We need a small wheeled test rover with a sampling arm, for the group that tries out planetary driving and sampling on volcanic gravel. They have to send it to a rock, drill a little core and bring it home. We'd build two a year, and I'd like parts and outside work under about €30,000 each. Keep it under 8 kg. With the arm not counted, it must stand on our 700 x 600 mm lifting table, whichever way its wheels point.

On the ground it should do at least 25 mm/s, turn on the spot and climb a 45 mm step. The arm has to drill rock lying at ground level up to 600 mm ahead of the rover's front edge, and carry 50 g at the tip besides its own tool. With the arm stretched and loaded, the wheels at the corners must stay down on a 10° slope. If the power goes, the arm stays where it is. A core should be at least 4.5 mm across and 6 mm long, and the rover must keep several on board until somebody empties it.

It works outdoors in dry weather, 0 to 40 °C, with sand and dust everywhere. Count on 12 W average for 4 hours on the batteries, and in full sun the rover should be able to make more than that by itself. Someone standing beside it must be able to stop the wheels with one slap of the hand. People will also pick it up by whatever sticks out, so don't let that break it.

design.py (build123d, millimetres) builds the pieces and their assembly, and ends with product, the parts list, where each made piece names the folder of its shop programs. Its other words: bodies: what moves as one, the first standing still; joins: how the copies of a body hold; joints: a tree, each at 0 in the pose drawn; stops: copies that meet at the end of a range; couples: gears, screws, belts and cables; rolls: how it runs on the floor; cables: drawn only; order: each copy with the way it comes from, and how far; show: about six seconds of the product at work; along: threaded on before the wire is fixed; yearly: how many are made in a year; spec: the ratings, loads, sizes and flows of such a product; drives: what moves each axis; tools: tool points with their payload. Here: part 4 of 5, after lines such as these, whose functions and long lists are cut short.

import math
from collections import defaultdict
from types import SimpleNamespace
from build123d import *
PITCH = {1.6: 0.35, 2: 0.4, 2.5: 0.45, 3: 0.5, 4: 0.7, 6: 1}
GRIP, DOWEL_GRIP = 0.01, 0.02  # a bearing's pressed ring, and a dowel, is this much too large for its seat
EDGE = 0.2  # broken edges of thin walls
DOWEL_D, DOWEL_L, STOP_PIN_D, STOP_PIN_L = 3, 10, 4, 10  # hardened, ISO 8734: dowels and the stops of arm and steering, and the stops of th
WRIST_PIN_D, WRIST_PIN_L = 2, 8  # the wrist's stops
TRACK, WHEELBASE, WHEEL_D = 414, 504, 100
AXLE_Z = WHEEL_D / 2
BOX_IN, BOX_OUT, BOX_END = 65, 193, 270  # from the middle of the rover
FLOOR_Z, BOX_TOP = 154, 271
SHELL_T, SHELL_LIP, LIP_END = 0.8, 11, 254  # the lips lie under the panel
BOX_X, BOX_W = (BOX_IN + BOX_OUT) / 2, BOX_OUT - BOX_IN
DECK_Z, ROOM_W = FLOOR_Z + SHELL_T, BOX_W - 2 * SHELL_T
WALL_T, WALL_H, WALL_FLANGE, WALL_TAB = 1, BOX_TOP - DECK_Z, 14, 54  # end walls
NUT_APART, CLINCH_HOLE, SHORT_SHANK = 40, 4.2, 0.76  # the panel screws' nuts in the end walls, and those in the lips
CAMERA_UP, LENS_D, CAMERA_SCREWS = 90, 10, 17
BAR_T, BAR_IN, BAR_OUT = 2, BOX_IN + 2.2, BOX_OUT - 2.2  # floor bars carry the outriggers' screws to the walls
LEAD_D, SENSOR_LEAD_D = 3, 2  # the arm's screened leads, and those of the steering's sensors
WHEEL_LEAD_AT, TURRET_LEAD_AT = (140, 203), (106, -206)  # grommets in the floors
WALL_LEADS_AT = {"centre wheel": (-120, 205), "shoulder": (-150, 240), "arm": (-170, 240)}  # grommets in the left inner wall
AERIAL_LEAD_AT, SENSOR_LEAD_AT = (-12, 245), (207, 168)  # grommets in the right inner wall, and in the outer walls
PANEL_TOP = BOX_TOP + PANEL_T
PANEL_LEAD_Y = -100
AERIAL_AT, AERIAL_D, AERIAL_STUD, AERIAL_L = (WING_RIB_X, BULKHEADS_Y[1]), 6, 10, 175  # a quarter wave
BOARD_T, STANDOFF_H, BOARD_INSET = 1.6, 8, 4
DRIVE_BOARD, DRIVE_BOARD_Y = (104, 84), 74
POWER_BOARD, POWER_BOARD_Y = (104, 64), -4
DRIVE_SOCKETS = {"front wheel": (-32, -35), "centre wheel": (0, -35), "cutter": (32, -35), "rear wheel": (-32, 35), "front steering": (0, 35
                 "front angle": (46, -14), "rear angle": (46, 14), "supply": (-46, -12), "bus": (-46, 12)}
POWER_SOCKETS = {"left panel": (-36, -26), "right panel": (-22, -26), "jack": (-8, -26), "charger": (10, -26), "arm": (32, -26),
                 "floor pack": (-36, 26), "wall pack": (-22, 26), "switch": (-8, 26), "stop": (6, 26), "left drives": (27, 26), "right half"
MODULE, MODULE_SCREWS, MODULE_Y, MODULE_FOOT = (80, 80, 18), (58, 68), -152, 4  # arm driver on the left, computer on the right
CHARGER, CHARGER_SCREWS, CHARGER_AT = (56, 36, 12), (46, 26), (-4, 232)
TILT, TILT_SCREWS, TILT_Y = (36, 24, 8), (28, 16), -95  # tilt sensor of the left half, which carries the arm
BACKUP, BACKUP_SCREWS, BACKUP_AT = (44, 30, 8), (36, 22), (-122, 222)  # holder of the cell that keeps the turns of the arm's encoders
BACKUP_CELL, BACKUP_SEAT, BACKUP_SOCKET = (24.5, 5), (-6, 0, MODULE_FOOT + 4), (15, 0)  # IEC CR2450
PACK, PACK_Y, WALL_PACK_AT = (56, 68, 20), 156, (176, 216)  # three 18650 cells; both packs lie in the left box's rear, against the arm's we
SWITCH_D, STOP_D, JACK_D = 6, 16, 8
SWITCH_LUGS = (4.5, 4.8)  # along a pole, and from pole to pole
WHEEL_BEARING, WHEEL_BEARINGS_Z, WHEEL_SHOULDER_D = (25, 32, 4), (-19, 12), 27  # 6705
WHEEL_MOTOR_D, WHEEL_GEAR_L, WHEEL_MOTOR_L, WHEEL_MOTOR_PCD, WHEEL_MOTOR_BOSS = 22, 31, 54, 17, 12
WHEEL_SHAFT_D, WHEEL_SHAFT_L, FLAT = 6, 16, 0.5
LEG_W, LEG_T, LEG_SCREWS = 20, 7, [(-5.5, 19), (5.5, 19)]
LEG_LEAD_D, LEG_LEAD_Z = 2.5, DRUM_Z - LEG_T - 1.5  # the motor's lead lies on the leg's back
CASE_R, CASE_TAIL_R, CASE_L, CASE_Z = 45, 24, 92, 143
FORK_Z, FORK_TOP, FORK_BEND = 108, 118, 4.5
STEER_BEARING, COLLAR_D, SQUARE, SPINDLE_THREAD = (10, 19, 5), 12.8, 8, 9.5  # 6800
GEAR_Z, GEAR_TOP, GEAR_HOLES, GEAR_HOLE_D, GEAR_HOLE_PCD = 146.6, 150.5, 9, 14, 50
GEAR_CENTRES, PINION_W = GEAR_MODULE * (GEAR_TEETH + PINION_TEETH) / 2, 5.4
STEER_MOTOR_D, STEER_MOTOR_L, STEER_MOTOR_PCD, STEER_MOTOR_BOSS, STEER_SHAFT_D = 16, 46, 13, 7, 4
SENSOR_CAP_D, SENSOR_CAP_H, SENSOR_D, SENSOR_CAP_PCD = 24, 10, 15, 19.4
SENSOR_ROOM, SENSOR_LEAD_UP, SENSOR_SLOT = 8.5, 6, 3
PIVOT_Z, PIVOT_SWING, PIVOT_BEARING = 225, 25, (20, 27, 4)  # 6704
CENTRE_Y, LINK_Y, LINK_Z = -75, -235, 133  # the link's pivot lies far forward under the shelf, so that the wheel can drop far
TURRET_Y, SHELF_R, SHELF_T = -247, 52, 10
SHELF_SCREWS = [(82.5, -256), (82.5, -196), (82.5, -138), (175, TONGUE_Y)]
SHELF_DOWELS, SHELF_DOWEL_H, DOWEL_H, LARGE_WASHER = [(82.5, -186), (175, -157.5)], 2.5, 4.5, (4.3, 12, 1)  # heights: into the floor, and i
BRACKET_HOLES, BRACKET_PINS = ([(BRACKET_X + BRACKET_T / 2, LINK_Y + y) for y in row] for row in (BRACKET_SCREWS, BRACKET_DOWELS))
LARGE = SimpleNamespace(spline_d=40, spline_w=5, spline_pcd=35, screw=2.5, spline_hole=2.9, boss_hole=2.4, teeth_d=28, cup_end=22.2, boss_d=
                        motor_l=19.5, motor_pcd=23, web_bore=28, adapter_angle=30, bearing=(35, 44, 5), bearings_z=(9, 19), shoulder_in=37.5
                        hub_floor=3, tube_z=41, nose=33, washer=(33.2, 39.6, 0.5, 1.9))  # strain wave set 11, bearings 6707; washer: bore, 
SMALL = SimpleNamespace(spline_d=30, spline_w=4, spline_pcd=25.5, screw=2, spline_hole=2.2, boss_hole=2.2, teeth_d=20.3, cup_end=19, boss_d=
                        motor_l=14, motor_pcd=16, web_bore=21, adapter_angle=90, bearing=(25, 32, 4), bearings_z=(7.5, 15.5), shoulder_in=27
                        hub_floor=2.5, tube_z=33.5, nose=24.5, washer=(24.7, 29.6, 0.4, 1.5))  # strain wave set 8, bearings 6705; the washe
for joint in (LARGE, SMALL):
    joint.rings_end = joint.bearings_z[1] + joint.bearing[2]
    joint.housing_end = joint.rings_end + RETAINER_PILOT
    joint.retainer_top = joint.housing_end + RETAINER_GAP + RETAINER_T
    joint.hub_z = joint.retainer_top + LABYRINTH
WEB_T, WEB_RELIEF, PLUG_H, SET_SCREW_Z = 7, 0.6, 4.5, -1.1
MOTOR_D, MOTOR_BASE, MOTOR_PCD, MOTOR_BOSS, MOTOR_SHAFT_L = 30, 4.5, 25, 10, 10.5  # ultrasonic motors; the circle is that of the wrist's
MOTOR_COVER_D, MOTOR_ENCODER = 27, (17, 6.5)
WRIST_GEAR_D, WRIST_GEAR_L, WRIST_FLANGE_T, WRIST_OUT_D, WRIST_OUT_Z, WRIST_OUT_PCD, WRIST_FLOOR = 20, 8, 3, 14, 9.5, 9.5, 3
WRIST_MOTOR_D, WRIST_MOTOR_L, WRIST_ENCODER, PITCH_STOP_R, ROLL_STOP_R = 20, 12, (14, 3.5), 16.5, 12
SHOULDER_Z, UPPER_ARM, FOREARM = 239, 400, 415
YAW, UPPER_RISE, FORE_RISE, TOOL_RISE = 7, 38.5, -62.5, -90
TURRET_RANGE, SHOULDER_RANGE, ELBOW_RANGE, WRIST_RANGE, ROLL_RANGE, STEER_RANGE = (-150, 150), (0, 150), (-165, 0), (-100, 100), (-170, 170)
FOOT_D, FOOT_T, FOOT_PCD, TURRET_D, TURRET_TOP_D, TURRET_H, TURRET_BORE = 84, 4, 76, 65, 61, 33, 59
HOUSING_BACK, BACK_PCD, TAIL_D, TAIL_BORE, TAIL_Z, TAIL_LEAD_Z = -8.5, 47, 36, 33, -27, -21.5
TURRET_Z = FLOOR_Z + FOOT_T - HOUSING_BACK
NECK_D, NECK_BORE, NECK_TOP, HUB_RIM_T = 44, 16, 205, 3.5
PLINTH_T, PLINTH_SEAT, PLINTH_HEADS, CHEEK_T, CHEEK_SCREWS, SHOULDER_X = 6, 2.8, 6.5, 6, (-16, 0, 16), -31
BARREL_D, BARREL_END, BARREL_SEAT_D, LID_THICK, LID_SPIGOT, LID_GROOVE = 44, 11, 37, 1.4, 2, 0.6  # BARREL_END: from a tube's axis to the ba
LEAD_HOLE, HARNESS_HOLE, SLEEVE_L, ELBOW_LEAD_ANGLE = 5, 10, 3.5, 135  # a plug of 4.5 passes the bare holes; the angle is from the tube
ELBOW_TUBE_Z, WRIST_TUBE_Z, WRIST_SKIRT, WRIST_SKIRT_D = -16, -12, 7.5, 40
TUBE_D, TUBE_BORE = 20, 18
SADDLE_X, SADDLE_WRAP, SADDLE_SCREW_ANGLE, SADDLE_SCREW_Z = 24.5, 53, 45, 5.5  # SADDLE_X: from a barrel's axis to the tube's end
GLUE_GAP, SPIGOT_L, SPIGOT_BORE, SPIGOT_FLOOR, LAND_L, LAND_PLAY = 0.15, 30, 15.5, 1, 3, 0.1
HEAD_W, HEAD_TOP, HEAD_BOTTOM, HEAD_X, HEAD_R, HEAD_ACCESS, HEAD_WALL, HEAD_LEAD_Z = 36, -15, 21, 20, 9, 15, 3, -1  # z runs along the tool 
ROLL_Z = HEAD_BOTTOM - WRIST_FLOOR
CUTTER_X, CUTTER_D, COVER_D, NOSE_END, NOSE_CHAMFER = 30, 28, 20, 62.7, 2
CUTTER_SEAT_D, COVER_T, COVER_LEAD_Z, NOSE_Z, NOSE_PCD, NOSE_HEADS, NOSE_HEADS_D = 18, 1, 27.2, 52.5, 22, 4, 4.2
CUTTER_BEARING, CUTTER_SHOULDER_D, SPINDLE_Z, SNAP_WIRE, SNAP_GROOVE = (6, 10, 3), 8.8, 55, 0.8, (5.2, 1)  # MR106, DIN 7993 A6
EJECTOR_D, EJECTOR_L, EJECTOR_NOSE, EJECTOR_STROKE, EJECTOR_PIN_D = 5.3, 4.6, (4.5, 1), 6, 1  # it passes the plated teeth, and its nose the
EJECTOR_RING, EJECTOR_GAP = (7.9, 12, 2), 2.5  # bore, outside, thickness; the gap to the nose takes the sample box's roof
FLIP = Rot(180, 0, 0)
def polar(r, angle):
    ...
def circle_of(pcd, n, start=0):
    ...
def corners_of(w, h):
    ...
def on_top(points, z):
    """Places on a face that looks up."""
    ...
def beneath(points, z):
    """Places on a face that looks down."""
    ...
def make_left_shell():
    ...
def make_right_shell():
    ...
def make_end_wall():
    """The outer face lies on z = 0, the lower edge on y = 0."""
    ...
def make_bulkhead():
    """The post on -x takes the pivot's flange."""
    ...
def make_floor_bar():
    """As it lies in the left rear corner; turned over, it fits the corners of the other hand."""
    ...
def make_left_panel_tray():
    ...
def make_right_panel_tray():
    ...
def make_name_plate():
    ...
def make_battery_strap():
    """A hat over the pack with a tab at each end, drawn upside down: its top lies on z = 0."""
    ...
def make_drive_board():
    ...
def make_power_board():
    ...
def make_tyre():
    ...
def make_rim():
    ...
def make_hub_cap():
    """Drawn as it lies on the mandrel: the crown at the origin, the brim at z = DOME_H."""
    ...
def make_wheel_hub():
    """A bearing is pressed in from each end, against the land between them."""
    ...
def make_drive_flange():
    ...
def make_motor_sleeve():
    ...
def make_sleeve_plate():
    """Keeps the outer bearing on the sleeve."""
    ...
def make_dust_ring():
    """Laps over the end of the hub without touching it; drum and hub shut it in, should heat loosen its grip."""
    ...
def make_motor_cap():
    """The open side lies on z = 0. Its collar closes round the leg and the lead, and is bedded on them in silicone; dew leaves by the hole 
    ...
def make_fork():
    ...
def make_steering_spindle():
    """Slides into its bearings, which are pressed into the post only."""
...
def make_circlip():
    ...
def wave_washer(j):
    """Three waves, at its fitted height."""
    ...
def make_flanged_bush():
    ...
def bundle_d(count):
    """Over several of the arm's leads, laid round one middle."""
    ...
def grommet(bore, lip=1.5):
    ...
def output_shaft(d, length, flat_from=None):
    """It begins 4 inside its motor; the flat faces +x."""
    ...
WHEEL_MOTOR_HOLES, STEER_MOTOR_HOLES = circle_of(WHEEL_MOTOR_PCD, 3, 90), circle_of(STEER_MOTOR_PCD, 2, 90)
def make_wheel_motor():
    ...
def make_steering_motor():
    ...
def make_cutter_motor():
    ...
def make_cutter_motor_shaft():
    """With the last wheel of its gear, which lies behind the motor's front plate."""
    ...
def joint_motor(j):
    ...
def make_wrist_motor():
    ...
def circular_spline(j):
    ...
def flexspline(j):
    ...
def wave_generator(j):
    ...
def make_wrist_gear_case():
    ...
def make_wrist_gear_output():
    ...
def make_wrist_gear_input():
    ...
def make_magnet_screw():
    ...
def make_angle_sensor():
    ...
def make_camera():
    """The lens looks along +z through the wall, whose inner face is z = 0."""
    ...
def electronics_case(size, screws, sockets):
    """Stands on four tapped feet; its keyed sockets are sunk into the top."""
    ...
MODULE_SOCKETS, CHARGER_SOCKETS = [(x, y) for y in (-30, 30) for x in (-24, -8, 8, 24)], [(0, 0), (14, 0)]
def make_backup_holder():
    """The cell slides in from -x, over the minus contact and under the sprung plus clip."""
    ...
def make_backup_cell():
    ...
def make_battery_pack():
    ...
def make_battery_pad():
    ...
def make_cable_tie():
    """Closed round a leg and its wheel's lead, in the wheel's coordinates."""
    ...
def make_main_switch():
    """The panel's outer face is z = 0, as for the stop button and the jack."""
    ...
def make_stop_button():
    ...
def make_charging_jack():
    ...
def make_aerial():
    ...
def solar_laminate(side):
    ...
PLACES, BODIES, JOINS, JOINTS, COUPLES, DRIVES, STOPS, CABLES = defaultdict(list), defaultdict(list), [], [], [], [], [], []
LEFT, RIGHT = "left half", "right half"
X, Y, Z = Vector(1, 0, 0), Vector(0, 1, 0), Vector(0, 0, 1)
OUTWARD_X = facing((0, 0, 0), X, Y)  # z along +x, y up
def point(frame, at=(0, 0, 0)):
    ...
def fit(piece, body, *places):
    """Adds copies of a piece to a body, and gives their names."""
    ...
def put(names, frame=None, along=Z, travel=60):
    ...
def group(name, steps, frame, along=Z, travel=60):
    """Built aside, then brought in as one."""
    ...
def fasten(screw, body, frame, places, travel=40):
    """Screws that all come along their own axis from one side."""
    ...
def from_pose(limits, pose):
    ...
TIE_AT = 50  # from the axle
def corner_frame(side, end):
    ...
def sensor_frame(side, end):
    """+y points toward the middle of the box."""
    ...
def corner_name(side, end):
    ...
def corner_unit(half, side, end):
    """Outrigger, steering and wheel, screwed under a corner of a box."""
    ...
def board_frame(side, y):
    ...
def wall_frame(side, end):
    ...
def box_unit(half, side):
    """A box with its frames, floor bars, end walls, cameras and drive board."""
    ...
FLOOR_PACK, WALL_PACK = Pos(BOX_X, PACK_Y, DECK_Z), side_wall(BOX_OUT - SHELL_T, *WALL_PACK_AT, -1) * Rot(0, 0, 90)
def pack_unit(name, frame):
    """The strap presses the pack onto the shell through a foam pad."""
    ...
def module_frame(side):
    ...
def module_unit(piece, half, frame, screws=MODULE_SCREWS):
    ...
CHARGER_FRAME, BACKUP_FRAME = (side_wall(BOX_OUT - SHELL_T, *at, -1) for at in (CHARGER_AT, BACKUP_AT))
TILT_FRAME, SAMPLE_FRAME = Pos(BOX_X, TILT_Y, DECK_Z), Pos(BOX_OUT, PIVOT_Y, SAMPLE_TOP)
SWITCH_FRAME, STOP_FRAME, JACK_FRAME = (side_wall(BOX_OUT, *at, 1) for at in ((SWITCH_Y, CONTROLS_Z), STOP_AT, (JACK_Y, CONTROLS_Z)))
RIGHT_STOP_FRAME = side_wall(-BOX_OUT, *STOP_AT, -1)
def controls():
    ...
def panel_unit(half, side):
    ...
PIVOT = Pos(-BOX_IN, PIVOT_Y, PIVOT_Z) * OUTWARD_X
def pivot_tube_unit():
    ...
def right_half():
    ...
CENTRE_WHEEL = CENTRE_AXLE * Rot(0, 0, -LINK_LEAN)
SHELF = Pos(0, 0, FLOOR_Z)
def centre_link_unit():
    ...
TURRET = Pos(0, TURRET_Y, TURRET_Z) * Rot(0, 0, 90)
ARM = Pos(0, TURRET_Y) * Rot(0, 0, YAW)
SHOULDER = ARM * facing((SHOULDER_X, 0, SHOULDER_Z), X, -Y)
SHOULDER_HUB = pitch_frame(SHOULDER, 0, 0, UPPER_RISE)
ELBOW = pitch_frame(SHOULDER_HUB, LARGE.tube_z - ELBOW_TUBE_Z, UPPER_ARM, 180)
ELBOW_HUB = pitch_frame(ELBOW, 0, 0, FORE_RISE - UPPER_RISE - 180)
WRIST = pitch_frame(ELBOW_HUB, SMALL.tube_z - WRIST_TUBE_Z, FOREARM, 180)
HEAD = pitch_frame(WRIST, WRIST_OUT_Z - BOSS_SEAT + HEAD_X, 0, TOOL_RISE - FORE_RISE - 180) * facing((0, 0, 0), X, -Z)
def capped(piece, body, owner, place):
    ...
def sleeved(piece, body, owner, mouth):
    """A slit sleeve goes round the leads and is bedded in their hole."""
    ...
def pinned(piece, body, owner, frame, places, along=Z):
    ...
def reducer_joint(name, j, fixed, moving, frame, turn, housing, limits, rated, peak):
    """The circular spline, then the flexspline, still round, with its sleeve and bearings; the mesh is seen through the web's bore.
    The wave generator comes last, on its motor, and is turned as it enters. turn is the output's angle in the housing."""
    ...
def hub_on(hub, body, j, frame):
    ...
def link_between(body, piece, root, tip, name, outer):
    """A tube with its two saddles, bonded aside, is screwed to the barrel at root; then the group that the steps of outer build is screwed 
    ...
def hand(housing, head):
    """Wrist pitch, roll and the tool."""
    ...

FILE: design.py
def arm_on_shelf():
    shelf, base, shoulder = fit("Arm shelf", LEFT, SHELF), fit("Large housing", LEFT, TURRET), fit("Large housing", "turret", SHOULDER)
    shoulder_hub, elbow, elbow_hub = fit("Shoulder hub", "upper arm", SHOULDER_HUB), fit("Elbow housing", "upper arm", ELBOW), fit("Elbow hub", "forearm", ELBOW_HUB)
    wrist, head = fit("Wrist housing", "forearm", WRIST), fit("Wrist head", "wrist head", HEAD)
    foot, turned, top, fold = TURRET * Pos(0, 0, FLOOR_Z - TURRET_Z), TURRET * Rot(0, 0, YAW), ARM * Pos(0, 0, NECK_TOP), FORE_RISE - UPPER_RISE
    plinth = fit("Shoulder plinth", "turret", top)
    turret = [*reducer_joint("turret", LARGE, LEFT, "turret", TURRET, YAW, base, from_pose(TURRET_RANGE, YAW), 5, 8),
              put(fit("Turret foot", LEFT, foot), foot, -Z), fasten("Countersunk screw M3x10 with thread lock", LEFT, foot, beneath(circle_of(BACK_PCD, 4, 45), 0))]
    dowels = [put(plinth), pinned("Dowel 3x10", "turret", plinth, SHOULDER, on_top(CHEEK_FOOT_DOWELS, HOUSING_BACK - DOWEL_H), -Z)]
    steps = [put(shelf), pinned("Dowel 3x10", LEFT, shelf, SHELF, on_top(BRACKET_PINS, -SHELF_T - DOWEL_H), -Z), pinned("Dowel 3x10", LEFT, shelf, SHELF, on_top(SHELF_DOWELS, SHELF_DOWEL_H - DOWEL_L)),
             *group("turret drive", turret, foot), fasten("Cap screw M4x12 with thread lock", LEFT, foot, on_top(circle_of(FOOT_PCD, 6), FOOT_T)), put(fit("Turret hub", "turret", turned), foot), *group("plinth", dowels, foot),
             fasten("Cap screw M3x20 with thread lock", "turret", top, on_top(circle_of(LARGE.out_pcd, 4, 45), PLINTH_SEAT)), put(fit("Shoulder cheek", "turret", SHOULDER * Pos(0, 0, HOUSING_BACK)), SHOULDER, -Z),
             fasten("Cap screw M3x12 with thread lock", "turret", SHOULDER, beneath(CHEEK_FOOT_SCREWS, HOUSING_BACK - CHEEK_T))]
    drive = [*reducer_joint("shoulder", LARGE, "turret", "upper arm", SHOULDER, -UPPER_RISE, shoulder, from_pose(SHOULDER_RANGE, UPPER_RISE), 5, 8), *hub_on(shoulder_hub, "upper arm", LARGE, SHOULDER_HUB)]
    steps += [*group("shoulder drive", drive, SHOULDER, Z, 80), fasten("Cap screw M3x12 with thread lock", "turret", SHOULDER, beneath(circle_of(BACK_PCD, 4, 45), HOUSING_BACK - CHEEK_T)), *centre_link_unit()]
    drive = [*reducer_joint("elbow", SMALL, "upper arm", "forearm", ELBOW, 180 - fold, elbow, from_pose(ELBOW_RANGE, fold), 2.4, 4.2), *hub_on(elbow_hub, "forearm", SMALL, ELBOW_HUB)]
    steps += link_between("upper arm", "Upper arm tube", SHOULDER_HUB * Pos(0, 0, LARGE.tube_z), ELBOW * Pos(0, 0, ELBOW_TUBE_Z), "elbow drive", drive)
    steps += link_between("forearm", "Forearm tube", ELBOW_HUB * Pos(0, 0, SMALL.tube_z), WRIST * Pos(0, 0, WRIST_TUBE_Z), "hand", hand(wrist, head))

    # The leads are now drawn through the open barrels, plug first; then the caps and sleeves close them
    lid = HEAD * Pos(0, 0, HEAD_TOP) * FLIP
    for body, housing, frame in ((LEFT, base, TURRET), ("turret", shoulder, SHOULDER)):
        steps += [capped("Tail cap", body, housing, frame * Pos(0, 0, TAIL_Z) * FLIP), sleeved("Cable sleeve", body, housing, frame * TAIL_MOUTH)]
    for body, barrel, frame, end, mouth, leads in (("upper arm", shoulder_hub, SHOULDER_HUB, Pos(0, 0, LARGE.tube_z + BARREL_END), SHOULDER_HUB_MOUTH, 4), ("upper arm", elbow, ELBOW, Pos(0, 0, ELBOW_BACK) * FLIP, ELBOW_MOUTH, 3),
                                                   ("forearm", elbow_hub, ELBOW_HUB, Pos(0, 0, SMALL.tube_z + BARREL_END), ELBOW_HUB_MOUTH, 3), ("forearm", wrist, WRIST, Pos(0, 0, WRIST_BACK) * FLIP, WRIST_MOUTH, 2)):
        steps += [capped("Barrel cap", body, barrel, frame * end), sleeved(f"Sleeve for {leads} leads", body, barrel, frame * mouth)]
    return [*steps, capped("Head cap", "wrist head", head, lid), sleeved("Sleeve for 2 leads", "wrist head", ["Head cap-1"], lid * Pos(0, 0, LID_THICK + 2 * EDGE)),
            sleeved("Cable sleeve", "wrist head", head, HEAD * HEAD_MOUTH)]


ORDER = [*box_unit(LEFT, 1), *pack_unit("floor strap", FLOOR_PACK), *pack_unit("wall strap", WALL_PACK), *controls(), *pivot_tube_unit(), *corner_unit(LEFT, 1, -1), *corner_unit(LEFT, 1, 1),
         {"group": "arm", "steps": arm_on_shelf()}, {"put": ["@arm"], "path": [[0, 0, -SHELF_DOWEL_H - 1.5], [-150, 0, 0]]}, fasten("Large washer M4", LEFT, Pos(), on_top(SHELF_SCREWS[1:], DECK_Z), 140),
         fasten("Button screw M4x10 with thread lock", LEFT, Pos(), on_top(SHELF_SCREWS[:1], DECK_Z + BAR_T) + on_top(SHELF_SCREWS[1:], DECK_Z + LARGE_WASHER[2]), 140),
         *module_unit("Ultrasonic motor driver", LEFT, module_frame(1)), *right_half(), *panel_unit(LEFT, 1), *panel_unit(RIGHT, -1)]

# ---- Cables
# Rails, all but backup and piezo from the power board:
#   solar    two panels, 18 V 0.75 A each, or the charging jack, through blocking diodes to the charge controller
#   battery  two 3S packs, 11.1 V, each behind its own fuse; then the 5 A main fuse, the main switch (run, off, charge) and a cut-off, which drops
#            all loads at 9.9 V and takes them on again at 11.1 V. The charge controller feeds the packs at 12.6 V 2.5 A while their thermistors read 0 to 45 C;
#            the switch's second pole enables it from the solar rail, at run and at charge, so that it also wakes packs whose protection has opened
#   drives   11.1 V, 4.4 A at most, behind the two stop buttons, which the power board puts in series: both drive boards and the power stages of the ultrasonic motor driver
#   logic    5 V 1.5 A from the converter, ahead of the stop buttons: computer, cameras, tilt sensor, and the arm's encoders;
#            each drive board makes its own 5 V, for controller and encoders, from the drives' rail
#   backup   3 V 25 uA from a cell of its own, through the motor driver: the arm's encoders count turns on it while the rover is off
#   piezo    two phases of 110 V at 50 kHz for each ultrasonic motor, from isolating transformers in the driver
# Drivers and inputs, all on one RS-485 bus with the computer:
#   five wheel motors (limited to 0.2 A) and four steering motors (0.135 A): a bridge each on the drive board of their half, by a six-core lead
#     that also carries the encoder; the right board has two bridges to spare
#   the cutter (0.7 A): a bridge of the left board, which reads its load from its back voltage; by a screened pair. The arm feeds it only while
#     that load is under 0.01 N m, which is a feed of 5 N
#   four steering angle sensors: analogue inputs of the same boards, by a three-core lead
#   five ultrasonic motors with their encoders: the five-channel driver, each by its own screened eight-core lead, whose screen bonds the motor's case;
#     unpowered, these motors are the brakes; their encoders are absolute, so no axis moves to find its place. Each is zeroed once,
#     on its stop pin, before the panels go on; the cell is changed with the rover switched on
#   four cameras and the aerial: the computer, whose own tilt sensor reads the right half
#   the left half's tilt sensor: the bus socket of the left board; the two tilts give the arm's footing and the angle of the body pivot
# Each lead keeps its keyed plug, which passes the bare holes; slit grommets, sleeves and ties then grip it. The arm's plugs are round, 4.5 across,
# and one more parts the cutter's lead inside the wrist head. At the boards the plugs are JST XH and VH; the cutter's and the charge enable's are JST PH,
# so that they can't change places with an angle sensor's, a panel's or the jack's.

SOCKET_H, BEND = 7, 3.6  # BEND: radius of a cable's bends, in diameters


def run(body, frame, *corners):
    return [(body, Vector(point(frame, at))) for at in corners]


def cable(d, *runs, finish="black rubber"):
    """Straight between the corners on one body, with round bends; from one body to the next it hangs free."""
    spots, through = sum(runs, []), []
    for k, (body, at) in enumerate(spots):
        before, after = [spots[n][1] - at if 0 <= n < len(spots) and spots[n][0] == body else None for n in (k - 1, k + 1)]
        if before is None or after is None:
            through.append((body, at, after if before is None else -before))
        elif before.get_angle(after) < 179:
            back = BEND * d / math.tan(math.radians(before.get_angle(after)) / 2)
            through += [(body, at + before.normalized() * back, -before), (body, at + after.normalized() * back, after)]
    CABLES.append({"d": d, "finish": finish, "through": [[body, [round(v, 2) for v in at], [round(v, 4) for v in along.normalized()]] for body, at, along in through]})


def bundle(leads, body, frame, *corners, turn=0):
    """The ways of leads that lie round one middle line, by lead; turn: where the first lies at the start, in degrees from the frame's z."""
    spots, ways = [Vector(at) for at in corners], {}
    legs = [(b - a).normalized() for a, b in zip(spots, spots[1:])]
    across = legs[0].cross(Z).normalized()
    for k, lead in enumerate(leads):
        up, side = polar((bundle_d(len(leads)) - LEAD_D) / 2, turn + k * 360 / len(leads))
        aside, ways[lead] = across.cross(legs[0]) * up + across * side, []
        for spot, before, after in zip(spots, legs[:1] + legs, legs + legs[-1:]):
            mitre = (before + after).normalized()
            ways[lead] += run(body, frame, spot + aside - before * aside.dot(mitre) / before.dot(mitre))
            aside -= mitre * 2 * aside.dot(mitre)
    return ways


def wires(apart, *runs, colours=("red", "black")):
    """Single wires, side by side along the same way."""
    for k, colour in enumerate(colours):
        cable(1.6, *[[(body, at + (2 * k + 1 - len(colours)) * Vector(apart)) for body, at in spots] for spots in runs], finish=f"{colour} rubber")


def rise(body, frame, at, lane):
    """Straight up from a place to the height at which its cable crosses the box."""
    x, y, z = point(frame, at)
    return run(body, Pos(), (x, y, z), (x, y, lane))


def drive_socket(side, name, lane):
    return rise(LEFT if side > 0 else RIGHT, board_frame(side, DRIVE_BOARD_Y), (*DRIVE_SOCKETS[name], BOARD_T + SOCKET_H), lane)


def power_socket(name, lane):
    return rise(LEFT, board_frame(1, POWER_BOARD_Y), (*POWER_SOCKETS[name], BOARD_T + SOCKET_H), lane)


def module_socket(side, k, lane):
    return rise(LEFT if side > 0 else RIGHT, module_frame(side), (*MODULE_SOCKETS[k], MODULE_FOOT + MODULE[2] - 4), lane)


def through_pivot(y, z):
    """From the left box to the right one, at its own place in the bore."""
    return run(LEFT, PIVOT, (y, z, GAP + 30), (y, z, GAP - 10)) + run(RIGHT, PIVOT, (y, z, 10), (y, z, -30))


def through_wall(name, reach=25):
    y, z = WALL_LEADS_AT[name]
    return run(LEFT, Pos(), (BOX_IN + reach, y, z), (BOX_IN - 4, y, z))


def up_the_leg(body, wheel, height):
    return run(body, wheel, (0, WHEEL_MOTOR_D / 2 - 1.5, LEG_LEAD_Z), (0, height, LEG_LEAD_Z))


def camera_lead(side, end):
    return run(LEFT if side > 0 else RIGHT, wall_frame(side, end), (0, CAMERA_UP, WALL_T + 16), (0, CAMERA_UP, 35))


def panel_lead(side, lane):
    return run(LEFT if side > 0 else RIGHT, Pos(side * BOX_X, PANEL_LEAD_Y), (0, 0, PANEL_TOP), (0, 0, lane))


def wire_corner(half, side, end):
    frame, name, word = corner_frame(side, end), corner_name(side, end), "front" if end < 0 else "rear"
    (x, y), z = WHEEL_LEAD_AT, CASE_Z - 6
    bight = [(x + 14, WHEELBASE / 2 + 6, z), (x - 20, WHEELBASE / 2 + 6, z), (x - 20, y, z), (x, y, z), (x, y, 194)]  # slack for the whole steering range
    cable(LEG_LEAD_D, up_the_leg(f"{name} steering", frame * Pos(0, 0, AXLE_Z) * OUTWARD_X, FORK_TOP - AXLE_Z - 2), run(half, Pos(), *[(side * u, end * v, w) for u, v, w in bight]),
          drive_socket(side, f"{word} wheel", 194)[::-1])
    cable(2.5, rise(half, frame, (-GEAR_CENTRES, 0, FLOOR_Z + STEER_MOTOR_L), 211), drive_socket(side, f"{word} steering", 211)[::-1])
    y, z = SENSOR_LEAD_AT
    cable(SENSOR_LEAD_D, run(half, sensor_frame(side, end), (0, SENSOR_D / 2, SENSOR_LEAD_UP), (0, SENSOR_CAP_D, SENSOR_LEAD_UP)),
          run(half, Pos(), (side * TRACK / 2, end * y, z), (side * (BOX_OUT - 20), end * y, z), (side * (BOX_OUT - 28), end * (y - 14), 184)), drive_socket(side, f"{word} angle", 184)[::-1])


def wire_boxes():
    for half, side in ((LEFT, 1), (RIGHT, -1)):
        for end in (-1, 1):
            wire_corner(half, side, end)
    bight = run(LEFT, Pos(), (BOX_IN - 16, CENTRE_Y, 132), (BOX_IN - 13, CENTRE_Y + 50, 145), (BOX_IN - 13, CENTRE_Y + 35, 192), (BOX_IN - 18, *WALL_LEADS_AT["centre wheel"]))  # slack for the wheel's whole drop
    cable(LEG_LEAD_D, up_the_leg("centre link", CENTRE_WHEEL, TIE_AT + 4), bight, through_wall("centre wheel", 30)[::-1], drive_socket(1, "centre wheel", WALL_LEADS_AT["centre wheel"][1])[::-1])
    wires((1.2, 0, 0.8), panel_lead(1, 200), power_socket("left panel", 200)[::-1])
    wires((1.2, 0, 0.8), power_socket("right panel", 223), through_pivot(-3, -1.5), panel_lead(-1, 223.5)[::-1])
    pack = ("red", "black", "white")  # white: the thermistor
    wires((1.2, 0, 0.8), rise(LEFT, FLOOR_PACK, (-16, -24, PACK[2]), 190), power_socket("floor pack", 190)[::-1], colours=pack)
    wires((1.2, 0, 0.8), run(LEFT, WALL_PACK, (-16, -24, PACK[2]), (-16, -24, 60)), power_socket("wall pack", WALL_PACK_AT[1] - 16)[::-1], colours=pack)
    top, on_board = MODULE_FOOT + CHARGER[2] - 2.5, lambda x, lane: rise(LEFT, board_frame(1, POWER_BOARD_Y), (POWER_SOCKETS["charger"][0] + x, POWER_SOCKETS["charger"][1], BOARD_T + SOCKET_H), lane)[::-1]
    for y in (-1, 1):  # into the charge controller, and out of it
        wires((1.2 * y, 0, 0.8 * y), run(LEFT, CHARGER_FRAME, (2 * y, 0, top), (2 * y, 0, 57 + 2.5 * y)), on_board(-3.75 - 2.5 * y, 200))
    cable(2.5, run(LEFT, CHARGER_FRAME, (*CHARGER_SOCKETS[1], top), (*CHARGER_SOCKETS[1], 48)), on_board(5, 200), finish="grey rubber")  # both thermistors, and its enable
    lug, pole = SWITCH_LUGS[0], SWITCH_LUGS[1] / 2  # the second pole's outer lugs are bridged
    for name, frame, back, lugs, lane in (("switch", SWITCH_FRAME, -15 - SHELL_T, [(lug, -pole), (0, -pole)], 226), ("enable", SWITCH_FRAME, -15 - SHELL_T, [(lug, pole), (0, pole)], 236),
                                          ("stop", STOP_FRAME, -28, [(4, 0), (-4, 0)], 206), ("jack", JACK_FRAME, -13, [(2, 0), (-2, 0)], 218)):
        x, y = POWER_SOCKETS[name]
        for s, at, colour in zip((1, -1), lugs, {"jack": ("red", "black"), "enable": ("yellow", "yellow")}.get(name, ("red", "red"))):
            pin = (x, y - s) if name == "enable" else (x - 1.5 * s, y)
            cable(1.6, run(LEFT, frame, (*at, back), (*at, back - 25)), rise(LEFT, board_frame(1, POWER_BOARD_Y), (*pin, BOARD_T + SOCKET_H), lane)[::-1], finish=f"{colour} rubber")
    far = through_pivot(0, -5)[::-1] + power_socket("right stop", 220)[::-1]
    for s in (1, -1):  # from the right stop button
        cable(1.6, run(RIGHT, RIGHT_STOP_FRAME, (4 * s, 0, -28), (4 * s, 0, -53)), [(body, at - s * Vector(1.2, 0, 1)) for body, at in far], finish="red rubber")
    wires((0, 1, 0), run(LEFT, BACKUP_FRAME, (*BACKUP_SOCKET, MODULE_FOOT + BACKUP[2] - 4), (*BACKUP_SOCKET, 35)), module_socket(1, 6, 205)[::-1])
    cable(3.5, power_socket("left drives", 198), drive_socket(1, "supply", 198)[::-1])
    cable(3.5, power_socket("right half", 226), through_pivot(2.8, 0.5), drive_socket(-1, "supply", 226)[::-1])
    cable(3.5, power_socket("arm", 192), module_socket(1, 7, 192)[::-1])
    cable(3, drive_socket(-1, "bus", 202), module_socket(-1, 4, 202)[::-1])
    cable(3, rise(LEFT, TILT_FRAME, (0, 0, MODULE_FOOT + TILT[2] - 4), 208), drive_socket(1, "bus", 208)[::-1])
    for end, k, y, z in ((-1, 5, -2.8, 1.5), (1, 6, -0.5, 3.2)):
        cable(2, camera_lead(1, end), through_pivot(y, z), module_socket(-1, k, 230)[::-1], finish="grey rubber")
        cable(2, camera_lead(-1, end), module_socket(-1, k - 4, 206)[::-1], finish="grey rubber")
    y, z = AERIAL_LEAD_AT
    cable(2, run(RIGHT, Pos(), (-AERIAL_AT[0], AERIAL_AT[1], PANEL_TOP - AERIAL_STUD), (-AERIAL_AT[0], AERIAL_AT[1], z), (-AERIAL_AT[0], y, z), (-BOX_IN - 25, y, z)), module_socket(-1, 7, z)[::-1], finish="grey rubber")


def wire_arm():
    encoder, side, z = MOTOR_ENCODER[0] / 2, BARREL_D / 2, FLOOR_Z - SHELF_T - 7
    shoulder_loop = run(LEFT, Pos(), (-30, -178, 245), (-30, -172, 178), (16, -150, 178), (16, *WALL_LEADS_AT["shoulder"]))  # it hangs behind the turret, as the next four do, with slack for the whole turn
    cable(LEAD_D, run(LEFT, TURRET, (0, -encoder, TAIL_LEAD_Z), (0, -58, TAIL_LEAD_Z)), run(LEFT, Pos(), (72, TURRET_Y + 4, z), (*TURRET_LEAD_AT, z), (*TURRET_LEAD_AT, 196)), module_socket(1, 3, 196)[::-1])
    cable(LEAD_D, run("turret", SHOULDER, (0, -encoder, TAIL_LEAD_Z), (0, -TAIL_D / 2 - 8, TAIL_LEAD_Z)), shoulder_loop, through_wall("shoulder")[::-1], module_socket(1, 4, WALL_LEADS_AT["shoulder"][1])[::-1])

    four, wall, far = ("cutter", "tool roll", "wrist pitch", "elbow"), WALL_LEADS_AT["arm"], SADDLE_X + SPIGOT_L + 10
    three, two = four[:3], four[:2]
    low, behind, out = ELBOW_TUBE_Z - 2, ELBOW_BACK + 3.5, lambda r, z: (*polar(r, ELBOW_LEAD_ANGLE), z)  # three of them pass behind the elbow's motor
    own, top = (ELBOW_TUBE_Z + LEAD_D, WRIST_TUBE_Z + LEAD_D), ROLL_Z - WRIST_FLANGE_T - WRIST_MOTOR_L
    bight = HEAD_W / 2 + 14  # slack for the whole roll
    ways = [{"elbow": module_socket(1, 0, 205), "wrist pitch": module_socket(1, 1, 205), "tool roll": module_socket(1, 2, 205), "cutter": drive_socket(1, "cutter", 242)},
            bundle(four, LEFT, Pos(), (BOX_IN + 16, *wall), (42, *wall), (42, -172, 198), (10, -178, 198), (10, -182, 250), turn=45),
            bundle(four, "upper arm", SHOULDER_HUB, (0, -side - 6, LARGE.tube_z), (0, 0, LARGE.tube_z), (far, 0, LARGE.tube_z), turn=135),
            {"elbow": run("upper arm", ELBOW, (far, 0, own[0]), (MOTOR_COVER_D / 2, 0, own[0]))},
            bundle(three, "upper arm", ELBOW, (far, 0, low), (17.3, 0, low), (9.7, 0, behind), (0, 0, behind), out(9.4, behind), out(15.4, ELBOW_LEAD_Z), out(side + 12, ELBOW_LEAD_Z), turn=60),
            bundle(three, "forearm", ELBOW_HUB, (*polar(side + 12, -ELBOW_LEAD_ANGLE), SMALL.tube_z), (0, 0, SMALL.tube_z), (far, 0, SMALL.tube_z), turn=120),
            {"wrist pitch": run("forearm", WRIST, (far, 0, own[1]), (WRIST_MOTOR_D / 2, 0, own[1]))},
            bundle(two, "forearm", WRIST, (far, 0, WRIST_TUBE_Z), (0, 0, WRIST_LEAD_Z - 1.4), (0, -side - 14, WRIST_LEAD_Z + 1), (42, -side, 8), turn=90),
            {"tool roll": run("wrist head", HEAD, (0, -LEAD_D / 2, HEAD_TOP - 30), (0, -LEAD_D / 2, top)),
             "cutter": run("wrist head", HEAD, (0, LEAD_D / 2, HEAD_TOP - 30), (0, LEAD_D / 2, HEAD_LEAD_Z), (0, bight, HEAD_LEAD_Z), (-22, bight, HEAD_LEAD_Z), (-22, bight, HEAD_BOTTOM - 6))},
            {"cutter": run("tool", HEAD, (CUTTER_X, 24, COVER_LEAD_Z), (CUTTER_X, 4.2, COVER_LEAD_Z))}]
    for lead in four:
        cable(LEAD_D, *[stretch[lead] for stretch in ways if lead in stretch])


wire_boxes()
wire_arm()


def copies(name, piece):
    return [place * piece for place in PLACES[name]]


if __name__ == "__main__":
    assembly = Compound(children=[
        *copies("Left shell", make_left_shell()),  # Left shell
        *copies("Right shell", make_right_shell()),  # Right shell
        *copies("End wall", make_end_wall()),  # End wall
        *copies("Bulkhead", make_bulkhead()),  # Bulkhead
        *copies("Floor bar", make_floor_bar()),  # Floor bar
        *copies("Left panel tray", make_left_panel_tray()),  # Left panel tray
        *copies("Right panel tray", make_right_panel_tray()),  # Right panel tray
        *copies("Name plate", make_name_plate()),  # Name plate
        *copies("Battery strap", make_battery_strap()),  # Battery strap
        *copies("Drive board", make_drive_board()),  # Drive board
        *copies("Power board", make_power_board()),  # Power board
        *copies("Tyre", make_tyre()),  # Tyre
        *copies("Rim", make_rim()),  # Rim
        *copies("Hub cap", make_hub_cap()),  # Hub cap
        *copies("Wheel hub", make_wheel_hub()),  # Wheel hub
        *copies("Drive flange", make_drive_flange()),  # Drive flange
        *copies("Motor sleeve", make_motor_sleeve()),  # Motor sleeve
        *copies("Sleeve plate", make_sleeve_plate()),  # Sleeve plate
        *copies("Dust ring", make_dust_ring()),  # Dust ring

        *copies("Motor cap", make_motor_cap()),  # Motor cap
        *copies("Fork", make_fork()),  # Fork
        *copies("Steering spindle", make_steering_spindle()),  # Steering spindle
        *copies("Wheel post", make_wheel_post()),  # Wheel post
        *copies("Outrigger", make_outrigger()),  # Outrigger
        *copies("Outrigger lid", make_outrigger_lid()),  # Outrigger lid
        *copies("Steering gear", make_steering_gear()),  # Steering gear
        *copies("Steering pinion", make_steering_pinion()),  # Steering pinion
        *copies("Sensor cap", make_sensor_cap()),  # Sensor cap
        *copies("Pivot tube", make_pivot_tube()),  # Pivot tube
        *copies("Pivot shaft", make_pivot_shaft()),  # Pivot shaft
        *copies("Centre link", make_centre_link()),  # Centre link
        *copies("Link pin", make_link_pin()),  # Link pin
        *copies("Link bracket", make_link_bracket()),  # Link bracket
        *copies("Arm shelf", make_arm_shelf()),  # Arm shelf
        *copies("Large housing", make_large_housing()),  # Large housing
        *copies("Elbow housing", make_elbow_housing()),  # Elbow housing
        *copies("Large sleeve", make_large_sleeve()),  # Large sleeve
        *copies("Small sleeve", make_small_sleeve()),  # Small sleeve
        *copies("Large spacer", make_large_spacer()),  # Large spacer
        *copies("Small spacer", make_small_spacer()),  # Small spacer
        *copies("Large retainer", make_large_retainer()),  # Large retainer
        *copies("Small retainer", make_small_retainer()),  # Small retainer
        *copies("Turret hub", make_turret_hub()),  # Turret hub
        *copies("Shoulder hub", make_shoulder_hub()),  # Shoulder hub
        *copies("Elbow hub", make_elbow_hub()),  # Elbow hub
        *copies("Barrel cap", make_barrel_cap()),  # Barrel cap
        *copies("Tail cap", make_tail_cap()),  # Tail cap
        *copies("Head cap", make_head_cap()),  # Head cap
        *copies("Head plug", make_head_plug()),  # Head plug
        *copies("Turret foot", make_turret_foot()),  # Turret foot
        *copies("Shoulder plinth", make_shoulder_plinth()),  # Shoulder plinth
        *copies("Shoulder cheek", make_shoulder_cheek()),  # Shoulder cheek
        *copies("Tube saddle", make_tube_saddle()),  # Tube saddle
        *copies("Saddle pilot", make_saddle_pilot()),  # Saddle pilot
        *copies("Wrist housing", make_wrist_housing()),  # Wrist housing
        *copies("Wrist head", make_wrist_head()),  # Wrist head
        *copies("Tool neck", make_tool_neck()),  # Tool neck
        *copies("Tool body", make_tool_body()),  # Tool body
        *copies("Cutter cover", make_cutter_cover()),  # Cutter cover
        *copies("Cutter nose", make_cutter_nose()),  # Cutter nose
        *copies("Cutter crown", make_cutter_crown()),  # Cutter crown
        *copies("Core catcher", make_core_catcher()),  # Core catcher
        *copies("Core ejector", make_core_ejector()),  # Core ejector
        *copies("Ejector ring", make_ejector_ring()),  # Ejector ring
        *copies("Sample box", make_sample_box()),  # Sample box
        *copies("Large motor adapter", make_large_motor_adapter()),  # Large motor adapter
        *copies("Small motor adapter", make_small_motor_adapter()),  # Small motor adapter
        *copies("Clinch nut", clinch_nut(0.9)),  # Clinch nut
        *copies("Short clinch nut", clinch_nut(SHORT_SHANK)),  # Short clinch nut
        *copies("Blind rivet", make_blind_rivet()),  # Blind rivet
        *copies("Spring pin", spring_pin(DOWEL_D, LEG_W)),  # Spring pin
        *copies("Ejector pin", spring_pin(EJECTOR_PIN_D, EJECTOR_RING[1])),  # Ejector pin
        *copies("Circlip", make_circlip()),  # Circlip
        *copies("Wheel motor", make_wheel_motor()),  # Wheel motor
        *copies("Steering motor", make_steering_motor()),  # Steering motor
        *copies("Cutter motor", make_cutter_motor()),  # Cutter motor
        *copies("Wrist gear case", make_wrist_gear_case()),  # Wrist gear case
        *copies("Wrist gear output", make_wrist_gear_output()),  # Wrist gear output
        *copies("Magnet screw", make_magnet_screw()),  # Magnet screw
        *copies("Camera", make_camera()),  # Camera
        *copies("Battery pack", make_battery_pack()),  # Battery pack
        *copies("Battery pad", make_battery_pad()),  # Battery pad
        *copies("Cable tie", make_cable_tie()),  # Cable tie
        *copies("Main switch", make_main_switch()),  # Main switch
        *copies("Stop button", make_stop_button()),  # Stop button
        *copies("Charging jack", make_charging_jack()),  # Charging jack
        *copies("Aerial", make_aerial()),  # Aerial
        *copies("Wrist gear wave generator", make_wrist_gear_input()),  # Wrist gear wave generator
        *copies("Steering angle sensor", make_angle_sensor()),  # Steering angle sensor
        *copies("Link bush", make_flanged_bush()),  # Link bush
        *copies("Wheel motor shaft", output_shaft(WHEEL_SHAFT_D - 0.02, WHEEL_SHAFT_L, 6)),  # Wheel motor shaft
        *copies("Steering motor shaft", output_shaft(STEER_SHAFT_D, FLOOR_Z - GEAR_TOP + PINION_W, FLOOR_Z - GEAR_TOP)),  # Steering motor shaft
        *copies("Cutter motor shaft", make_cutter_motor_shaft()),  # Cutter motor shaft
        *copies("Large ultrasonic motor", joint_motor(LARGE)),  # Large ultrasonic motor
        *copies("Large ultrasonic motor shaft", output_shaft(LARGE.shaft, MOTOR_SHAFT_L, 2.2)),  # Large ultrasonic motor shaft
        *copies("Large circular spline", circular_spline(LARGE)),  # Large circular spline
        *copies("Large flexspline", flexspline(LARGE)),  # Large flexspline
        *copies("Large wave generator", wave_generator(LARGE)),  # Large wave generator
        *copies("Small ultrasonic motor", joint_motor(SMALL)),  # Small ultrasonic motor
        *copies("Small ultrasonic motor shaft", output_shaft(SMALL.shaft, MOTOR_SHAFT_L, 2.2)),  # Small ultrasonic motor shaft
        *copies("Small circular spline", circular_spline(SMALL)),  # Small circular spline
        *copies("Small flexspline", flexspline(SMALL)),  # Small flexspline
        *copies("Small wave generator", wave_generator(SMALL)),  # Small wave generator
        *copies("Wrist ultrasonic motor", make_wrist_motor()),  # Wrist ultrasonic motor
        *copies("Wrist ultrasonic motor shaft", output_shaft(SMALL.shaft, MOTOR_SHAFT_L, 2.2)),  # Wrist ultrasonic motor shaft
        *copies("Large wave washer", wave_washer(LARGE)),  # Large wave washer
        *copies("Small wave washer", wave_washer(SMALL)),  # Small wave washer
        *copies("Snap ring", open_ring(CUTTER_BEARING[0] / 2, SNAP_WIRE, 330)),  # Snap ring
        *copies("Cutter bearing inner ring", inner_ring(CUTTER_BEARING)),  # Cutter bearing inner ring
        *copies("Cutter bearing outer ring", outer_ring(CUTTER_BEARING)),  # Cutter bearing outer ring
        *copies("Wheel bearing inner ring", inner_ring(WHEEL_BEARING)),  # Wheel bearing inner ring
        *copies("Wheel bearing outer ring", outer_ring(WHEEL_BEARING)),  # Wheel bearing outer ring
        *copies("Steering bearing inner ring", inner_ring(STEER_BEARING)),  # Steering bearing inner ring
        *copies("Steering bearing outer ring", outer_ring(STEER_BEARING)),  # Steering bearing outer ring
        *copies("Pivot bearing inner ring", inner_ring(PIVOT_BEARING)),  # Pivot bearing inner ring
        *copies("Pivot bearing outer ring", outer_ring(PIVOT_BEARING)),  # Pivot bearing outer ring
        *copies("Large joint bearing inner ring", inner_ring(LARGE.bearing)),  # Large joint bearing inner ring
        *copies("Large joint bearing outer ring", outer_ring(LARGE.bearing)),  # Large joint bearing outer ring
        *copies("Small joint bearing inner ring", inner_ring(SMALL.bearing)),  # Small joint bearing inner ring
        *copies("Small joint bearing outer ring", outer_ring(SMALL.bearing)),  # Small joint bearing outer ring
        *copies("Upper arm tube", plain_ring(TUBE_BORE, TUBE_D, UPPER_ARM - 2 * SADDLE_X)),  # Upper arm tube
        *copies("Forearm tube", plain_ring(TUBE_BORE, TUBE_D, FOREARM - 2 * SADDLE_X)),  # Forearm tube
        *copies("Left solar laminate", solar_laminate(1)),  # Left solar laminate
        *copies("Right solar laminate", solar_laminate(-1)),  # Right solar laminate
        *copies("Computer", electronics_case(MODULE, MODULE_SCREWS, MODULE_SOCKETS)),  # Computer
        *copies("Ultrasonic motor driver", electronics_case(MODULE, MODULE_SCREWS, MODULE_SOCKETS)),  # Ultrasonic motor driver
        *copies("Charge controller", electronics_case(CHARGER, CHARGER_SCREWS, CHARGER_SOCKETS)),  # Charge controller
        *copies("Tilt sensor", electronics_case(TILT, TILT_SCREWS, [(0, 0)])),  # Tilt sensor
        *copies("Backup holder", make_backup_holder()),  # Backup holder
        *copies("Backup cell", make_backup_cell()),  # Backup cell
        *copies("Standoff", hexagon_nut(3, 5.5, STANDOFF_H)),  # Standoff
        *copies("Switch nut", hexagon_nut(SWITCH_D, 10, 3)),  # Switch nut
        *copies("Stop button nut", hexagon_nut(STOP_D, 19, 4)),  # Stop button nut
        *copies("Jack nut", hexagon_nut(JACK_D, 13, 4)),  # Jack nut
        *copies("Lock nut M6", hexagon_nut(6, 10, 5.2, 1.8)),  # Lock nut M6
        *copies("Washer M6", plain_ring(6.4, 12, 1.6)),  # Washer M6
        *copies("Large washer M4", plain_ring(*LARGE_WASHER)),  # Large washer M4
        *copies("Grommet", grommet(LEAD_D)),  # Grommet
        *copies("Small grommet", grommet(SENSOR_LEAD_D)),  # Small grommet
        *copies("Harness grommet", grommet(bundle_d(4))),  # Harness grommet
        *copies("Cable sleeve", plain_ring(LEAD_D, LEAD_HOLE, SLEEVE_L)),  # Cable sleeve
        *copies("Sleeve for 2 leads", plain_ring(bundle_d(2), HARNESS_HOLE, SLEEVE_L)),  # Sleeve for 2 leads
        *copies("Sleeve for 3 leads", plain_ring(bundle_d(3), HARNESS_HOLE, SLEEVE_L)),  # Sleeve for 3 leads
        *copies("Sleeve for 4 leads", plain_ring(bundle_d(4), HARNESS_HOLE, SLEEVE_L)),  # Sleeve for 4 leads
        *copies("Stop pin 2x8", dowel(WRIST_PIN_D + GRIP, WRIST_PIN_L)),  # Stop pin 2x8
        *copies("Stop pin 4x10", dowel(STOP_PIN_D, STOP_PIN_L)),  # Stop pin 4x10
        *copies("Dowel 3x10", dowel(DOWEL_D, DOWEL_L)),  # Dowel 3x10
        *copies("Button screw M2.5x5 with thread lock", button_screw(2.5, 5)),  # Button screw M2.5x5 with thread lock
        *copies("Button screw M2.5x6 with thread lock", button_screw(2.5, 6)),  # Button screw M2.5x6 with thread lock
        *copies("Button screw M3x5 with thread lock", button_screw(3, 5)),  # Button screw M3x5 with thread lock
        *copies("Button screw M3x6 with thread lock", button_screw(3, 6)),  # Button screw M3x6 with thread lock
        *copies("Button screw M3x10 with thread lock", button_screw(3, 10)),  # Button screw M3x10 with thread lock
        *copies("Button screw M3x12 with thread lock", button_screw(3, 12)),  # Button screw M3x12 with thread lock
        *copies("Button screw M4x10 with thread lock", button_screw(4, 10)),  # Button screw M4x10 with thread lock
        *copies("Button screw M4x16 with thread lock", button_screw(4, 16)),  # Button screw M4x16 with thread lock
        *copies("Cap screw M2x6 with thread lock", cap_screw(2, 6)),  # Cap screw M2x6 with thread lock
        *copies("Cap screw M2x8 with thread lock", cap_screw(2, 8)),  # Cap screw M2x8 with thread lock
        *copies("Cap screw M2x10 with thread lock", cap_screw(2, 10)),  # Cap screw M2x10 with thread lock
        *copies("Cap screw M2x16 with thread lock", cap_screw(2, 16)),  # Cap screw M2x16 with thread lock
        *copies("Cap screw M2.5x8 with thread lock", cap_screw(2.5, 8)),  # Cap screw M2.5x8 with thread lock
        *copies("Cap screw M2.5x10 with thread lock", cap_screw(2.5, 10)),  # Cap screw M2.5x10 with thread lock
        *copies("Cap screw M3x8 with thread lock", cap_screw(3, 8)),  # Cap screw M3x8 with thread lock
        *copies("Cap screw M3x12 with thread lock", cap_screw(3, 12)),  # Cap screw M3x12 with thread lock
        *copies("Cap screw M3x20 with thread lock", cap_screw(3, 20)),  # Cap screw M3x20 with thread lock
        *copies("Cap screw M4x12 with thread lock", cap_screw(4, 12)),  # Cap screw M4x12 with thread lock
        *copies("Countersunk screw M2x6 with thread lock", countersunk_screw(2, 6)),  # Countersunk screw M2x6 with thread lock
        *copies("Countersunk screw M3x10 with thread lock", countersunk_screw(3, 10)),  # Countersunk screw M3x10 with thread lock
        *copies("Pan screw M1.6x3 with thread lock", pan_screw(1.6, 3)),  # Pan screw M1.6x3 with thread lock
        *copies("Pan screw M2x4 with thread lock", pan_screw(2, 4)),  # Pan screw M2x4 with thread lock
        *copies("Pan screw M2x16 with thread lock", pan_screw(2, 16)),  # Pan screw M2x16 with thread lock
        *copies("Set screw M2x3 with thread lock", set_screw(2, 3)),  # Set screw M2x3 with thread lock
        *copies("Set screw M4x5 with thread lock", set_screw(4, 5)),  # Set screw M4x5 with thread lock
    ])


# ---- The product

SHEET, ALLOY, STRONG = "aluminium 5052-H32", "aluminium 6061-T6", "aluminium 7075-T6"
BLACK, BRIGHT, POLISHED, PALE = "black anodised", "aluminium", "polished aluminium", "#cfd6e2 anodised"
MADE = {
    "Left shell": (SHEET, BLACK),
    "Right shell": (SHEET, BLACK),
    "End wall": (SHEET, BLACK),
    "Bulkhead": (ALLOY, BRIGHT),
    "Floor bar": (STRONG, BRIGHT),
    "Left panel tray": (ALLOY, "white paint"),
    "Right panel tray": (ALLOY, "white paint"),
    "Name plate": ("ABS", "white plastic"),
    "Battery strap": (SHEET, BRIGHT),
    "Drive board": ("FR4", "green"),
    "Power board": ("FR4", "green"),
    "Tyre": ("rubber EPDM", "#59626b rubber"),
    "Rim": (ALLOY, BLACK),
    "Hub cap": (SHEET, POLISHED),
    "Wheel hub": (ALLOY, BRIGHT),
    "Drive flange": (ALLOY, BRIGHT),
    "Motor sleeve": (ALLOY, BRIGHT),
    "Sleeve plate": ("stainless steel 304", "stainless steel"),
    "Dust ring": ("PTFE", "white plastic"),
    "Motor cap": ("PA12", "#6f7275 plastic"),
    "Fork": (ALLOY, BLACK),
    "Steering spindle": (STRONG, BRIGHT),
    "Wheel post": (ALLOY, BLACK),
    "Outrigger": (ALLOY, BLACK),
    "Outrigger lid": (SHEET, BLACK),
    "Steering gear": (STRONG, "grey anodised"),
    "Steering pinion": ("brass C360", "brass"),
    "Sensor cap": (ALLOY, POLISHED),
    "Pivot tube": (STRONG, BLACK),
    "Pivot shaft": (STRONG, BLACK),
    "Centre link": (ALLOY, BLACK),
    "Link pin": ("stainless steel 303", "stainless steel"),
    "Link bracket": (ALLOY, BLACK),
    "Arm shelf": (ALLOY, BLACK),
    "Large housing": (STRONG, POLISHED),
    "Elbow housing": (STRONG, PALE),
    "Large sleeve": (STRONG, BRIGHT),
    "Small sleeve": (STRONG, BRIGHT),
    "Large spacer": (ALLOY, BRIGHT),
    "Small spacer": (ALLOY, BRIGHT),
    "Large retainer": (STRONG, POLISHED),
    "Small retainer": (STRONG, PALE),
    "Turret hub": (STRONG, POLISHED),
    "Shoulder hub": (STRONG, POLISHED),
    "Elbow hub": (STRONG, PALE),
    "Barrel cap": (STRONG, PALE),
    "Tail cap": (STRONG, PALE),
    "Head cap": (STRONG, PALE),
    "Head plug": (STRONG, PALE),
    "Turret foot": (STRONG, POLISHED),
    "Shoulder plinth": (STRONG, POLISHED),
    "Shoulder cheek": (STRONG, POLISHED),
    "Tube saddle": (STRONG, PALE),
    "Saddle pilot": (STRONG, BRIGHT),
    "Wrist housing": (STRONG, PALE),
    "Wrist head": (STRONG, PALE),
    "Tool neck": (STRONG, "grey anodised"),
    "Tool body": (STRONG, BLACK),
    "Cutter cover": (STRONG, "grey anodised"),
    "Cutter nose": (STRONG, BLACK),
    "Cutter crown": ("stainless steel 303", "nickel"),
    "Core catcher": ("stainless spring steel 301", "stainless steel"),
    "Core ejector": ("brass C360", "brass"),
    "Ejector ring": (STRONG, "grey anodised"),
    "Sample box": ("PA12", "#2b2c2e plastic"),
    "Large motor adapter": (STRONG, BRIGHT),
    "Small motor adapter": (STRONG, BRIGHT),
}
STANDARDS = {"Cap": "ISO4762", "Button": "ISO7380", "Pan": "ISO7045", "Countersunk": "ISO10642", "Set": "ISO4026"}


def bought(name, material, finish, grams, threads=None):
    return {"bought": name, "material": material, "finish": finish, "grams": grams} | ({"threads": threads} if threads else {})


def tapped(points, d, start, end):
    return [{"male": False, "d": d, "pitch": PITCH[d], "from": [x, y, start], "to": [x, y, end]} for x, y in points]


def thread(male, d, pitch, start, end):
    return [{"male": male, "d": d, "pitch": pitch, "from": [0, 0, start], "to": [0, 0, end]}]


def motor_parts(piece, name, grams, threads):
    return {piece: bought(name, "steel", "steel", grams[0], threads), f"{piece} shaft": bought(name, "steel", "steel", grams[1])}


def reducer_parts(size, j, name, grams):
    grub = [{"male": False, "d": 2, "pitch": PITCH[2], "from": [0, -j.shaft / 2, SET_SCREW_Z], "to": [0, -j.plug_d / 2, SET_SCREW_Z]}]
    return {f"{size} circular spline": bought(name, "cast iron", "grey steel", grams[0]), f"{size} flexspline": bought(name, "alloy steel", "bright steel", grams[1]) | {"flexible": True},
            f"{size} wave generator": bought(name, "bearing steel", "bright steel", grams[2], grub)}


def bearing_parts(piece, name, grams):
    return {f"{piece} inner ring": bought(name, "bearing steel", "steel", round(0.4 * grams, 1)), f"{piece} outer ring": bought(name, "bearing steel", "steel", round(0.6 * grams, 1))}


WRIST_GEAR = "strain wave reducer unit size 5 with output bearing, 50 to 1, 0.5 N m"
ENCODER = "with absolute multi-turn encoder for a backup battery"
BOUGHT = {
    **motor_parts("Wheel motor", "coreless planetary gear motor 22 mm, 12 V 2 W, 1400 to 1, 5.5 rpm, 1 N m, with encoder and suppression capacitor", (74, 4), tapped(WHEEL_MOTOR_HOLES, 2.5, 0, -5)),
    **motor_parts("Steering motor", "coreless planetary gear motor 16 mm, 12 V 1.2 W, 370 to 1, 20 rpm, 0.3 N m, with encoder and suppression capacitor", (33, 1.2), tapped(STEER_MOTOR_HOLES, 2, 0, -4)),
    **motor_parts("Cutter motor", "micro metal gear motor N20, high power, 12 V, 100 to 1, 250 rpm at 0.03 N m, 0.75 A at stall, with suppression capacitor", (9, 0.7), tapped(CUTTER_MOTOR_HOLES, 1.6, 0, -2.2)),
    # Each rotor's preload is ordered to suit its gear: the motors stall at 8.4 and 4.2 N m, under the gears' repeated peaks of 11 and 4.8,
    # and their brakes slip at 17 and 8.6 N m at most, under the 25 and 9 that the gears bear in a collision
    **motor_parts("Large ultrasonic motor", f"twin-stator ultrasonic motor 30 mm, 0.075 N m, 0.12 N m at peak, 250 rpm, {ENCODER}; friction brake 0.12 N m when off", (44, 2),
                  tapped(circle_of(LARGE.motor_pcd, 3), 2, 0, -MOTOR_BASE)),
    **motor_parts("Small ultrasonic motor", f"ultrasonic motor 30 mm, 0.035 N m, 0.06 N m at peak, 250 rpm, {ENCODER}; friction brake 0.06 N m when off", (27, 0.7),
                  tapped(circle_of(SMALL.motor_pcd, 3), 2, 0, -MOTOR_BASE)),
    **motor_parts("Wrist ultrasonic motor", f"ultrasonic motor 20 mm on a 30 mm flange, 0.015 N m, 0.025 N m at peak, 250 rpm, {ENCODER}; friction brake 0.025 N m when off", (15, 0.7),
                  tapped(MOTOR_SCREWS, 2, 0, -WRIST_FLANGE_T)),
    **reducer_parts("Large", LARGE, "strain wave reducer size 11, cup type with a lengthened input hub, 100 to 1, 5 N m", (25, 10, 15)),
    **reducer_parts("Small", SMALL, "strain wave reducer size 8, cup type with a lengthened input hub, 100 to 1, 2.4 N m", (13, 5, 8)),
    "Wrist gear case": bought(WRIST_GEAR, "aluminium and steel", "steel", 11),
    "Wrist gear output": bought(WRIST_GEAR, "alloy steel", "steel", 6, tapped(WRIST_SCREWS, 2, WRIST_OUT_Z, WRIST_OUT_Z - 4.6)),
    "Wrist gear wave generator": bought(WRIST_GEAR, "bearing steel", "steel", 4),
    **bearing_parts("Wheel bearing", "sealed ball bearing 6705, 25 x 32 x 4", 7),
    **bearing_parts("Steering bearing", "BEARING 6800", 5.5),
    **bearing_parts("Pivot bearing", "sealed ball bearing 6704, 20 x 27 x 4", 5.9),
    **bearing_parts("Large joint bearing", "sealed ball bearing 6707, 35 x 44 x 5", 15),
    **bearing_parts("Small joint bearing", "sealed ball bearing 6705, 25 x 32 x 4", 7),
    **bearing_parts("Cutter bearing", "sealed ball bearing MR106, 6 x 10 x 3", 0.75),
    "Large wave washer": bought("wave spring washer for bearing 6203, 39.6 x 33.2 x 0.5, 3.55 high when free, 70 N at 1.9", "spring steel", "bright steel", 1.4) | {"flexible": True},
    "Small wave washer": bought("wave spring washer for bearing 6200, 29.6 x 24.7 x 0.4, 2.6 high when free, 45 N at 1.5", "spring steel", "bright steel", 0.66) | {"flexible": True},
    "Snap ring": bought("round wire snap ring DIN 7993 A6, on a shaft 6, wire 0.8", "spring steel", "oiled spring steel", 0.07) | {"flexible": True},
    "Link bush": bought("flanged plain bush 8 x 10 x 5.5, flange 15, plastic", "filled pa6 with solid lubricant", "dark grey plastic", 0.4),
    "Upper arm tube": bought(f"carbon fibre tube 20 x 18, cut to {UPPER_ARM - 2 * SADDLE_X:g}", "carbon fibre", "#202224 carbon fibre", 33),
    "Forearm tube": bought(f"carbon fibre tube 20 x 18, cut to {FOREARM - 2 * SADDLE_X:g}", "carbon fibre", "#3c434b carbon fibre", 34),
    "Left solar laminate": bought("solar laminate 18 V 13.5 W, silicon cells in film, left", "silicon", "#8f8ca0 plastic", 88),
    "Right solar laminate": bought("solar laminate 18 V 13.5 W, silicon cells in film, right", "silicon", "#8f8ca0 plastic", 88),
    "Battery pack": bought("lithium-ion battery pack 3S1P 11.1 V 3.4 Ah with protection board, thermistor and keyed JST VH plug", "lithium-ion cells", "blue plastic", 150),
    "Charge controller": bought("solar charge controller module, 12.6 V 2.5 A, powered by its input, with pre-charge, enable input and two thermistor inputs, charging from 0 to 45 C", "FR4 in a case", "black plastic", 22, tapped(corners_of(*CHARGER_SCREWS), 3, 0, 5.5)),
    "Computer": bought("embedded computer 5 V 3 W with four camera inputs, tilt sensor, RS-485 and radio on an outside aerial", "FR4 in a case", "aluminium", 70, tapped(corners_of(*MODULE_SCREWS), 3, 0, 5.5)),
    "Ultrasonic motor driver": bought("five-channel two-phase driver for ultrasonic motors, 12 V 2 A, with absolute encoder inputs on 5 V, backup battery input and RS-485", "FR4 in a case", "aluminium", 85, tapped(corners_of(*MODULE_SCREWS), 3, 0, 5.5)),
    "Tilt sensor": bought("two-axis inclinometer module 5 V with RS-485", "FR4 in a case", "black plastic", 10, tapped(corners_of(*TILT_SCREWS), 3, 0, 5.5)),
    "Backup holder": bought("clip holder for an encoder's backup cell, with sprung contacts and keyed socket", "pa66", "black plastic", 7, tapped(corners_of(*BACKUP_SCREWS), 3, 0, 5.5)),
    "Backup cell": bought("lithium coin cell CR2450, 3 V, 0.6 Ah", "lithium cell", "stainless steel", 6.2),
    "Camera": bought("miniature camera 5 V with lens", "plastic and glass", "black plastic", 8, tapped(circle_of(CAMERA_SCREWS, 2), 2, 0, -4)),
    "Steering angle sensor": bought("absolute magnetic encoder 15 mm, 5 V, potted", "epoxy", "black plastic", 1.2),
    "Magnet screw": bought("encoder screw M4x8 with a diametral magnet in its head, with thread lock", "stainless steel", "stainless steel", 4, thread(True, 4, PITCH[4], 0, -8)),
    "Aerial": bought("whip aerial 430 MHz on a close-wound spring foot, 12 turns of 1.2 wire, 6 outside, with M6 stud", "stainless steel", "stainless steel", 8, thread(True, AERIAL_D, 0.75, 0, -AERIAL_STUD)),
    "Main switch": bought("toggle switch M6, on-off-on, DPDT, 5 A 30 V", "brass and plastic", "chrome", 6, thread(True, SWITCH_D, 0.75, 6, -SHELL_T)),
    "Stop button": bought("emergency stop button 16 mm, 26 mm head, twist release, 1 NC, 5 A", "pa6", "red plastic", 14, thread(True, STOP_D, 1, 0, -9)),
    "Stop button nut": bought("panel nut M16x1", "pa6", "grey plastic", 1.5, thread(False, STOP_D, 1, 0, 4)),
    "Charging jack": {"bought": "JACK 5.5x2.1"},
    "Switch nut": {"bought": "ISO4035 M6x0.75"},
    "Jack nut": {"bought": "ISO4035 M8x1"},
    "Lock nut M6": {"bought": "ISO7040 M6"},
    "Washer M6": {"bought": "ISO7089 M6"},
    "Clinch nut": {"bought": "CLINCH M3"},
    "Short clinch nut": bought("self-clinching nut M3 with the short shank for sheet of 0.8, hole 4.2", "case-hardened steel", "zinc steel", 0.33, thread(False, 3, PITCH[3], -SHORT_SHANK, 1.5)),
    "Large washer M4": bought("large washer ISO7093 M4, 12 x 1, zinc steel", "mild steel", "zinc steel", 0.77),
    "Dowel 3x10": bought("hardened dowel pin 3 m6 x 10, steel, ISO 8734", "hardened steel, 60 HRC", "ground steel", 0.55),
    "Stop pin 2x8": bought("hardened dowel pin 2 m6 x 8, steel, ISO 8734", "hardened steel, 60 HRC", "ground steel", 0.2),
